# CF100 to VF20 vacuum adapter nipple

## Who needs it and why
Laboratories and equipment builders have large copper-sealed ports on their chambers, and gauges, vent valves and pumping lines with small rubber-sealed flanges. They need a rigid, straight adapter nipple between the two.

## What it must fit
- **Chamber port:** CF100 to ISO 3669. 152 mm outside, 20 mm thick, sixteen M8 × 55 bolts on 130.3 mm. Knife edge 115.3 mm across. Copper gasket 120.45 mm outside, 101.8 mm inside, 2 mm thick.
- **Equipment:** VG20 grooved flange to JIS B 2290. 80 mm outside, 8 mm thick, four 10 mm holes for M8 × 30 bolts on 60 mm. Its O-ring seals between 34 and 44 mm diameter.
- The installer supplies bolts, gasket and O-ring.

## Targets
- No more than 120 mm from face to face.
- All bolts go in from the adapter's side, with equipment up to 150 mm wide in place.
- Equipment can be turned about the port's axis in steps of 30° or less.
- Flow of at least 10 l/s for air at high vacuum.
- Carries 100 N of equipment with its centre 100 mm beyond the small flange, at any angle. Three times that load leaves no permanent bend.

## Vacuum and environment
- Indoors, with air outside and 1e-8 mbar inside.
- Air, nitrogen, argon and helium only.
- Bake at 150 °C.
- Helium leakage under 1e-9 mbar·l/s.
- The copper-sealed joint can be leak-checked after it is closed.

## Volume and cost
- 100 a year, in lots of about 25.
- Factory cost of no more than 150 euros.

---

## What the brief fixes and what it leaves open

Both end faces are set by their mates. What remains open is the length, the bore, how the ends are joined, and how the joints stay tight and flat.

The worst load is the equipment's weight across the axis. With a 100 mm adapter, 100 N acts 200 mm from the port face, a moment of 20 N·m there. Air pressure pushes both seals closed.

## Getting the bolts in sets the length

An M8 × 55 bolt with its 5.3 mm head is 60.3 mm long. The port's bolt circle lies outside the 80 mm small flange, but wide equipment can block it from the small flange's face onwards. An 80 mm adapter with a 20 mm large flange leaves 60 mm, which is too short. At 100 mm there is 80 mm, so each bolt has nearly 20 mm to spare. The small bolts have 72 mm between the backs of the flanges. Going on to 120 mm would only lengthen the lever and cut the flow.

## Options weighed

| Choice | Option | At 100 mm length | Result |
|---|---|---|---|
| Body | One piece from a billet | 152 × 100 mm of steel is 14.4 kg, for a 2.9 kg product | Rejected on cost |
| | Two flanges and a tube | Little waste, two short seams | Chosen |
| Tube | 21.3 mm pipe, 18.1 mm bore | 5.8 l/s | Too little flow |
| | 33.7 mm pipe, 30.7 mm bore | 1.35 mm of flat face left inside the O-ring, with the seam close behind it | Risks the seal |
| | 26.9 mm pipe, 23.9 mm bore | 12.5 l/s, with 4.75 mm of flat face inside the O-ring | Chosen |
| Large flange | Rotatable, in two pieces | Any angle | Extra piece, not needed |
| | Fixed | Sixteen holes give 22.5° steps | Chosen |
| Tube joints | Weld outside | The gap in the joint opens to the vacuum and feeds gas into it | Rejected |
| | Weld inside | The gap opens to the air | Chosen |

Flow is estimated as 12.1 d³ / (L + 4d/3), with d and L in centimetres: 12.1 × 2.39³ / (10 + 3.19) = 12.5 l/s.

## Seams away from the sealing faces

Each flange has a 27.1 mm socket in its back for the 26.9 mm tube. The tube seats on a shoulder 4 mm from each bolting face, so its 92 mm length sets the 100 mm overall. A single TIG bead round the bore, without filler, seals each joint. The 0.2 mm difference in diameter lets backing argon reach the weld root, and later lets test helium in.

The 4 mm depth suits both ends:

- In the 8 mm small flange, the seam lies in the middle plane, so shrinkage has little tendency to dish the O-ring face.
- In the large flange, the recessed floor leaves a lip 2.8 mm thick. The torch reaches the seam easily, and the knife edge is about 45 mm away from the heat.

The sockets have play, so the welds carry the load. The seam at the large flange is 196 mm from the load. The tube's section modulus is 720 mm³, so the stress is 100 × 196 / 720 = 27 MPa. This needs the bead fused through the full 1.5 mm wall.

## Making the copper seal, and checking it

The gasket sits in a recess 120.6 mm across, which centres it with 0.15 mm of play on diameter. The knife tip is 0.65 mm below the bolting face. When the faces touch, half the 2 mm gasket lies in each flange, so each edge bites 1.0 − 0.65 = 0.35 mm. The faces stop the travel, and the edges cannot meet. A 20° slope outside the tip wedges the copper against the recess wall.

Between slope and wall is a foot 1 mm wide and 1.25 mm deep. It suits a narrow turning tool and stays 0.25 mm clear of the closed gasket.

Two radial grooves, 1.4 mm deep, run in from the rim between bolt holes. They reach 0.4 mm behind the gasket's face and stop outside the slope. Helium sprayed into them reaches the seal with the joint closed.

The bolt holes are 8.4 mm. This leaves 0.65 mm of metal between hole and recess, or 0.25 mm of flat face after both chamfers. With 9 mm holes and the same chamfers, the two would run into each other.

## Pieces, materials and processes

Stainless steel 304 serves throughout. It welds readily, is clean in vacuum, and its knife edge is harder than copper. The listed gases do not call for a dearer grade. Aluminium would give a soft knife edge.

| Piece | Material | Process at 100 a year | What the process asks |
|---|---|---|---|
| CF flange | Stainless steel 304, cross-forged disc | Turned, then drilled and grooved on a mill | Face, recess wall and knife edge in one chucking; 0.1 mm radius in the wall's corner |
| Tube | Stainless steel 304, cold-drawn pipe | Sawn, ends faced | Stock section; square ends, since they set length and parallelism |
| VF flange | Stainless steel 304, bar | Turned and parted, then drilled on a mill | Sealing face finished by turning, so its marks run round and not across the O-ring |

Forging dies or casting tools would not pay at this number. The large flange starts as a cross-forged disc because the grain of rolled bar runs straight through its thin weld lip and could leak. The small flange has a 4 mm lip, and there I chose bar for its price. Whether bar is tight there stays open: if the first lot's helium test shows leaks through the lip, this flange must also be cut from a cross-forged disc.

The pipe must be ordered to ±0.15 mm on its outside diameter, or it may not enter the sockets.

## Order of assembly

1. Clean the pieces and shield the knife edge.
2. Seat the tube in the large flange, on a jig that centres the bores, and tack it.
3. Fit the small flange. The jig sets the faces parallel and fixes the angle between the hole patterns. Tack it.
4. Weld each seam through its own bore mouth, with argon behind it.
5. Cover the sealing faces and buff the bore and beads. Check that the small face is flat.
6. Wash, dry, test with helium and cap both ends.

## Check against the brief

| Target | Verdict |
|---|---|
| Port and equipment interfaces | Met: 152 mm with sixteen holes on 130.3 mm; 80 mm with four holes on 60 mm; face unbroken from 24.5 to 49.4 mm, which covers the O-ring, with its flatness to be checked after welding |
| Length up to 120 mm | Met: 100 mm |
| Bolts from the adapter's side | Met: 80 mm for a 60.3 mm bolt at the port; 72 mm for the 35.3 mm small bolts |
| Turning steps up to 30° | Met: 22.5° |
| Flow of 10 l/s | Met by calculation: 12.5 l/s |
| 100 N, and three times that without a set | Met by calculation: 27 and 82 MPa at the worse weld, against a yield of about 205 MPa cold and 140 MPa at 150 °C; depends on full fusion |
| 1e-8 mbar inside | To be tested |
| Bake at 150 °C | Met with an FKM O-ring, which limits the bake to about 150 °C |
| Leakage under 1e-9 mbar·l/s | To be tested on every adapter |
| Leak check of the closed copper joint | Met: two grooves reach the gasket |
| 100 a year, lots of 25 | Met: standard lathe, mill and TIG work, with no dies |
| 150 euros | Not costed, and needs quotes for lots of 25 before release; served by stock pipe, 304, the fixed flange and three pieces instead of a billet |

Weak spots that remain:

- Weld depth cannot be seen from outside. If only 1 mm of the wall were fused, the stress at 100 N would rise to about 42 MPa, and at three times that load to about 125 MPa. The depth stays open until a trial weld, cut through and etched, shows full fusion.
- The socket gaps can hold liquid, so no acid may be used after welding.
- A dented knife edge means recutting or scrapping the adapter.
- The O-ring limits both bake and pressure, although the copper joint could stand more.

design.py (build123d, millimetres) builds the pieces and their assembly, and ends with product, the parts list, where each made piece names the folder of its shop programs. Its other words: bodies: what moves as one, the first standing still; joins: how the copies of a body hold; order: each copy with the way it comes from, and how far; stands: false if it is held, hung or bolted down; mounted: what a wall, door or bench holds; part_of: the larger machine; carries: the load of its use; yearly: how many are made in a year; spec: the ratings, loads, sizes and flows of such a product.

FILE: design.py
"""CF100 to VF20 vacuum adapter nipple: two turned flanges welded to a straight tube."""
from math import radians, tan

from build123d import *


MATERIAL = "stainless steel 304"
LENGTH = 100
RIM_CHAMFER = 0.5
HOLE_CHAMFER = 0.3

# Tube: cold-drawn DN20 pipe, 26.9 x 1.5, machined only at its ends
TUBE_D = 26.9
BORE = 23.9
SOCKET_D = TUBE_D + 0.2  # takes the pipe as drawn; backing argon and test helium reach the weld root through the gap
SEAM_DEPTH = 4  # from each bolting face: clear of the bore's mouth, and in the VF flange's middle plane

# CF flange: ISO 3669 CF100 (ICF152), fixed, for M8 bolts
CF_D = 152
CF_THICK = 20
CF_BOLT_CIRCLE = 130.3
CF_HOLES = 16
CF_HOLE_D = 8.4
CF_SOCKET_DEPTH = CF_THICK - SEAM_DEPTH
VEE_WIDTH = 1  # 90 degree groove round the middle of the rim

# Seat for the ISO 3669 CF100 copper gasket; depths from the bolting face
RECESS_D = 120.6  # centres and traps the gasket
RECESS_CHAMFER = 0.1  # takes the burr off the gasket's way in
KNIFE_D = 115.3
KNIFE_DEPTH = 0.65
KNIFE_SLOPE = 20  # air side; the vacuum flank is square to it
FLOOR_DEPTH = 1.2
FOOT_WIDTH = 1  # the tool's flat between slope and wall, clear of the tightened gasket
WALL_FILLET = 0.1  # the tool's nose
LEAK_GROOVE_R = 1.5  # two round-bottomed helium grooves
LEAK_GROOVE_DEPTH = 1.4  # opens into the pocket behind the tightened gasket
LEAK_GROOVE_END = 60  # from the axis: through the wall, clear of the knife edge
FOOT_D = RECESS_D - 2 * FOOT_WIDTH
WALL_DEPTH = KNIFE_DEPTH + (FOOT_D - KNIFE_D) / 2 * tan(radians(KNIFE_SLOPE))
FLOOR_D = KNIFE_D - 2 * (FLOOR_DEPTH - KNIFE_DEPTH) * tan(radians(KNIFE_SLOPE))

# VF flange: JIS B 2290 VF20, for M8 bolts; its flat face takes the V34 O-ring of a VG20 flange
VF_D = 80
VF_THICK = 8
VF_BOLT_CIRCLE = 60
VF_HOLES = 4
VF_HOLE_D = 10
VF_SOCKET_DEPTH = VF_THICK - SEAM_DEPTH

# Weldment: the axis lies along x, with the CF bolting face at x = 0
AXIS_HEIGHT = CF_D / 2
CF_CLOCK = 51  # each flange's turn about the axis
VF_CLOCK = 65
TUBE_LENGTH = LENGTH - 2 * SEAM_DEPTH


def bolt_pattern(circle, count):
    """Bolt holes straddle the flange's own centre lines."""
    return PolarLocations(circle / 2, count, start_angle=180 / count)


def socket_flange(d, thick, socket_depth, bolt_circle, holes, hole_d):
    """Chamfered disc with bolt holes: bolting face on z = 0, tube socket in its back."""
    with BuildPart() as flange:
        with BuildSketch():
            Circle(d / 2)
        extrude(amount=thick)
        chamfer(flange.edges().filter_by(GeomType.CIRCLE), RIM_CHAMFER)
        with bolt_pattern(bolt_circle, holes):
            Hole(hole_d / 2)
        with Locations((0, 0, thick)):
            CounterBoreHole(BORE / 2, SOCKET_D / 2, socket_depth)
        face, _, back = flange.faces().filter_by(Plane.XY).sort_by(Axis.Z)
        chamfer(face.inner_wires().edges() + back.inner_wires().edges(), HOLE_CHAMFER)
    return flange.part


def make_cf_flange():
    disc = socket_flange(CF_D, CF_THICK, CF_SOCKET_DEPTH, CF_BOLT_CIRCLE, CF_HOLES, CF_HOLE_D)
    with BuildPart() as flange:
        add(disc)
        with BuildSketch(Plane.XZ) as recess:  # gasket recess with the knife edge
            Polygon((0, 0), (RECESS_D / 2, 0), (RECESS_D / 2, WALL_DEPTH), (FOOT_D / 2, WALL_DEPTH),
                    (KNIFE_D / 2, KNIFE_DEPTH), (FLOOR_D / 2, FLOOR_DEPTH), (0, FLOOR_DEPTH), align=None)
            fillet(recess.vertices().group_by(Axis.X)[-1].sort_by(Axis.Y)[-1], WALL_FILLET)
        revolve(axis=Axis.Z, mode=Mode.SUBTRACT)
        face = flange.faces().sort_by(Axis.Z)[0]
        chamfer(face.inner_wires().sort_by(SortBy.LENGTH)[-1].edges(), RECESS_CHAMFER)
        floor = flange.faces().filter_by(Plane.XY).sort_by(Axis.Z)[1]
        chamfer(floor.inner_wires().edges(), HOLE_CHAMFER)
        with BuildSketch(Plane.XZ):  # vee round the rim
            with Locations((CF_D / 2, CF_THICK / 2)):
                RegularPolygon(VEE_WIDTH / 2, 4)
        revolve(axis=Axis.Z, mode=Mode.SUBTRACT)
        groove_end = Plane((LEAK_GROOVE_END, 0, LEAK_GROOVE_DEPTH - LEAK_GROOVE_R))
        with BuildSketch(groove_end):  # leak-check grooves, from the rim through the recess wall
            SlotCenterPoint((CF_D / 2 - LEAK_GROOVE_END, 0), (0, 0), 2 * LEAK_GROOVE_R)
            split(bisect_by=Plane.XZ)
        groove = revolve(axis=Axis(groove_end.origin, groove_end.x_dir), mode=Mode.SUBTRACT)
        mirror(groove, Plane.YZ, mode=Mode.SUBTRACT)
    return flange.part


def make_tube():
    with BuildPart() as tube:
        with BuildSketch():
            Circle(TUBE_D / 2)
            Circle(BORE / 2, mode=Mode.SUBTRACT)
        extrude(amount=TUBE_LENGTH)
    return tube.part


def make_vf_flange():
    return socket_flange(VF_D, VF_THICK, VF_SOCKET_DEPTH, VF_BOLT_CIRCLE, VF_HOLES, VF_HOLE_D)


if __name__ == "__main__":
    axis = Pos(0, 0, AXIS_HEIGHT) * Plane.YZ.location
    assembly = Compound(children=[
        axis * Rot(Z=CF_CLOCK) * make_cf_flange(),  # CF flange-1
        axis * Pos(Z=SEAM_DEPTH) * make_tube(),  # Tube-1
        axis * Pos(Z=LENGTH) * Rot(Z=VF_CLOCK) * Rot(X=180) * make_vf_flange(),  # VF flange-1
    ])

COPIES = ["CF flange-1", "Tube-1", "VF flange-1"]
product = {
    "name": "CF100 to VF20 vacuum adapter nipple",
    "yearly": 100,
    "part_of": "vacuum chamber",
    "pieces": {
        "CF flange": {"folder": "cf_flange", "material": MATERIAL, "finish": "stainless steel"},
        "Tube": {"folder": "tube", "material": MATERIAL, "finish": "stainless steel"},
        "VF flange": {"folder": "vf_flange", "material": MATERIAL, "finish": "stainless steel"},
    },
    "bodies": {"adapter": COPIES},
    # The pieces are tacked in a jig that centres the bores and clamps the faces parallel. One continuous TIG weld
    # inside each end, without filler and backed with argon, is fused through the wall; it seals and carries the
    # load. The beads are buffed with the bore; the seams are drawn as plain butting faces
    "joins": [["Tube-1", "CF flange-1", "weld"], ["Tube-1", "VF flange-1", "weld"]],
    "order": [
        {"put": ["CF flange-1"]},
        {"put": ["Tube-1"], "from": [1, 0, 0], "travel": 2 * CF_SOCKET_DEPTH},
        {"put": ["VF flange-1"], "from": [1, 0, 0], "travel": 2 * VF_SOCKET_DEPTH},
    ],
    "stands": False,
    "mounted": ["CF flange-1"],  # on a chamber port, with the installer's gasket and bolts
    "carries": [{"on": ["VF flange-1"], "newtons": 100}],  # the weight of a valve and gauge
    "spec": {
        "size": [LENGTH, CF_D, CF_D],
        "grams": 2900,
        "mates": [["CF flange-1", "CF100 flange", [0, 0, AXIS_HEIGHT], [-1, 0, 0]],
                  ["VF flange-1", "JIS B 2290 VF20 flange", [LENGTH, 0, AXIS_HEIGHT], [1, 0, 0]],
                  ["VF flange-1", f"PCD {VF_BOLT_CIRCLE}"]],
        "vacuum": COPIES,
        "wetted": COPIES,
        "meets": ["air", "N2", "Ar", "He"],
        "mbar": 1e-8,  # the FKM ring at the VF end limits pressure and bake
        "bake_c": 150,
        # The same weight, with its centre 100 beyond the VF face
        "loads": [{"on": "VF flange-1", "newtons": 100, "way": [0, 0, -1], "at": [LENGTH + 100, 0, AXIS_HEIGHT]}],
        # The 1 bar is the atmosphere, and presses from outside
        "flows": [{"of": "vacuum", "bar": 1, "in": [SEAM_DEPTH, 0, AXIS_HEIGHT],
                   "out": [LENGTH - SEAM_DEPTH, 0, AXIS_HEIGHT], "bore": BORE}],
    },
}
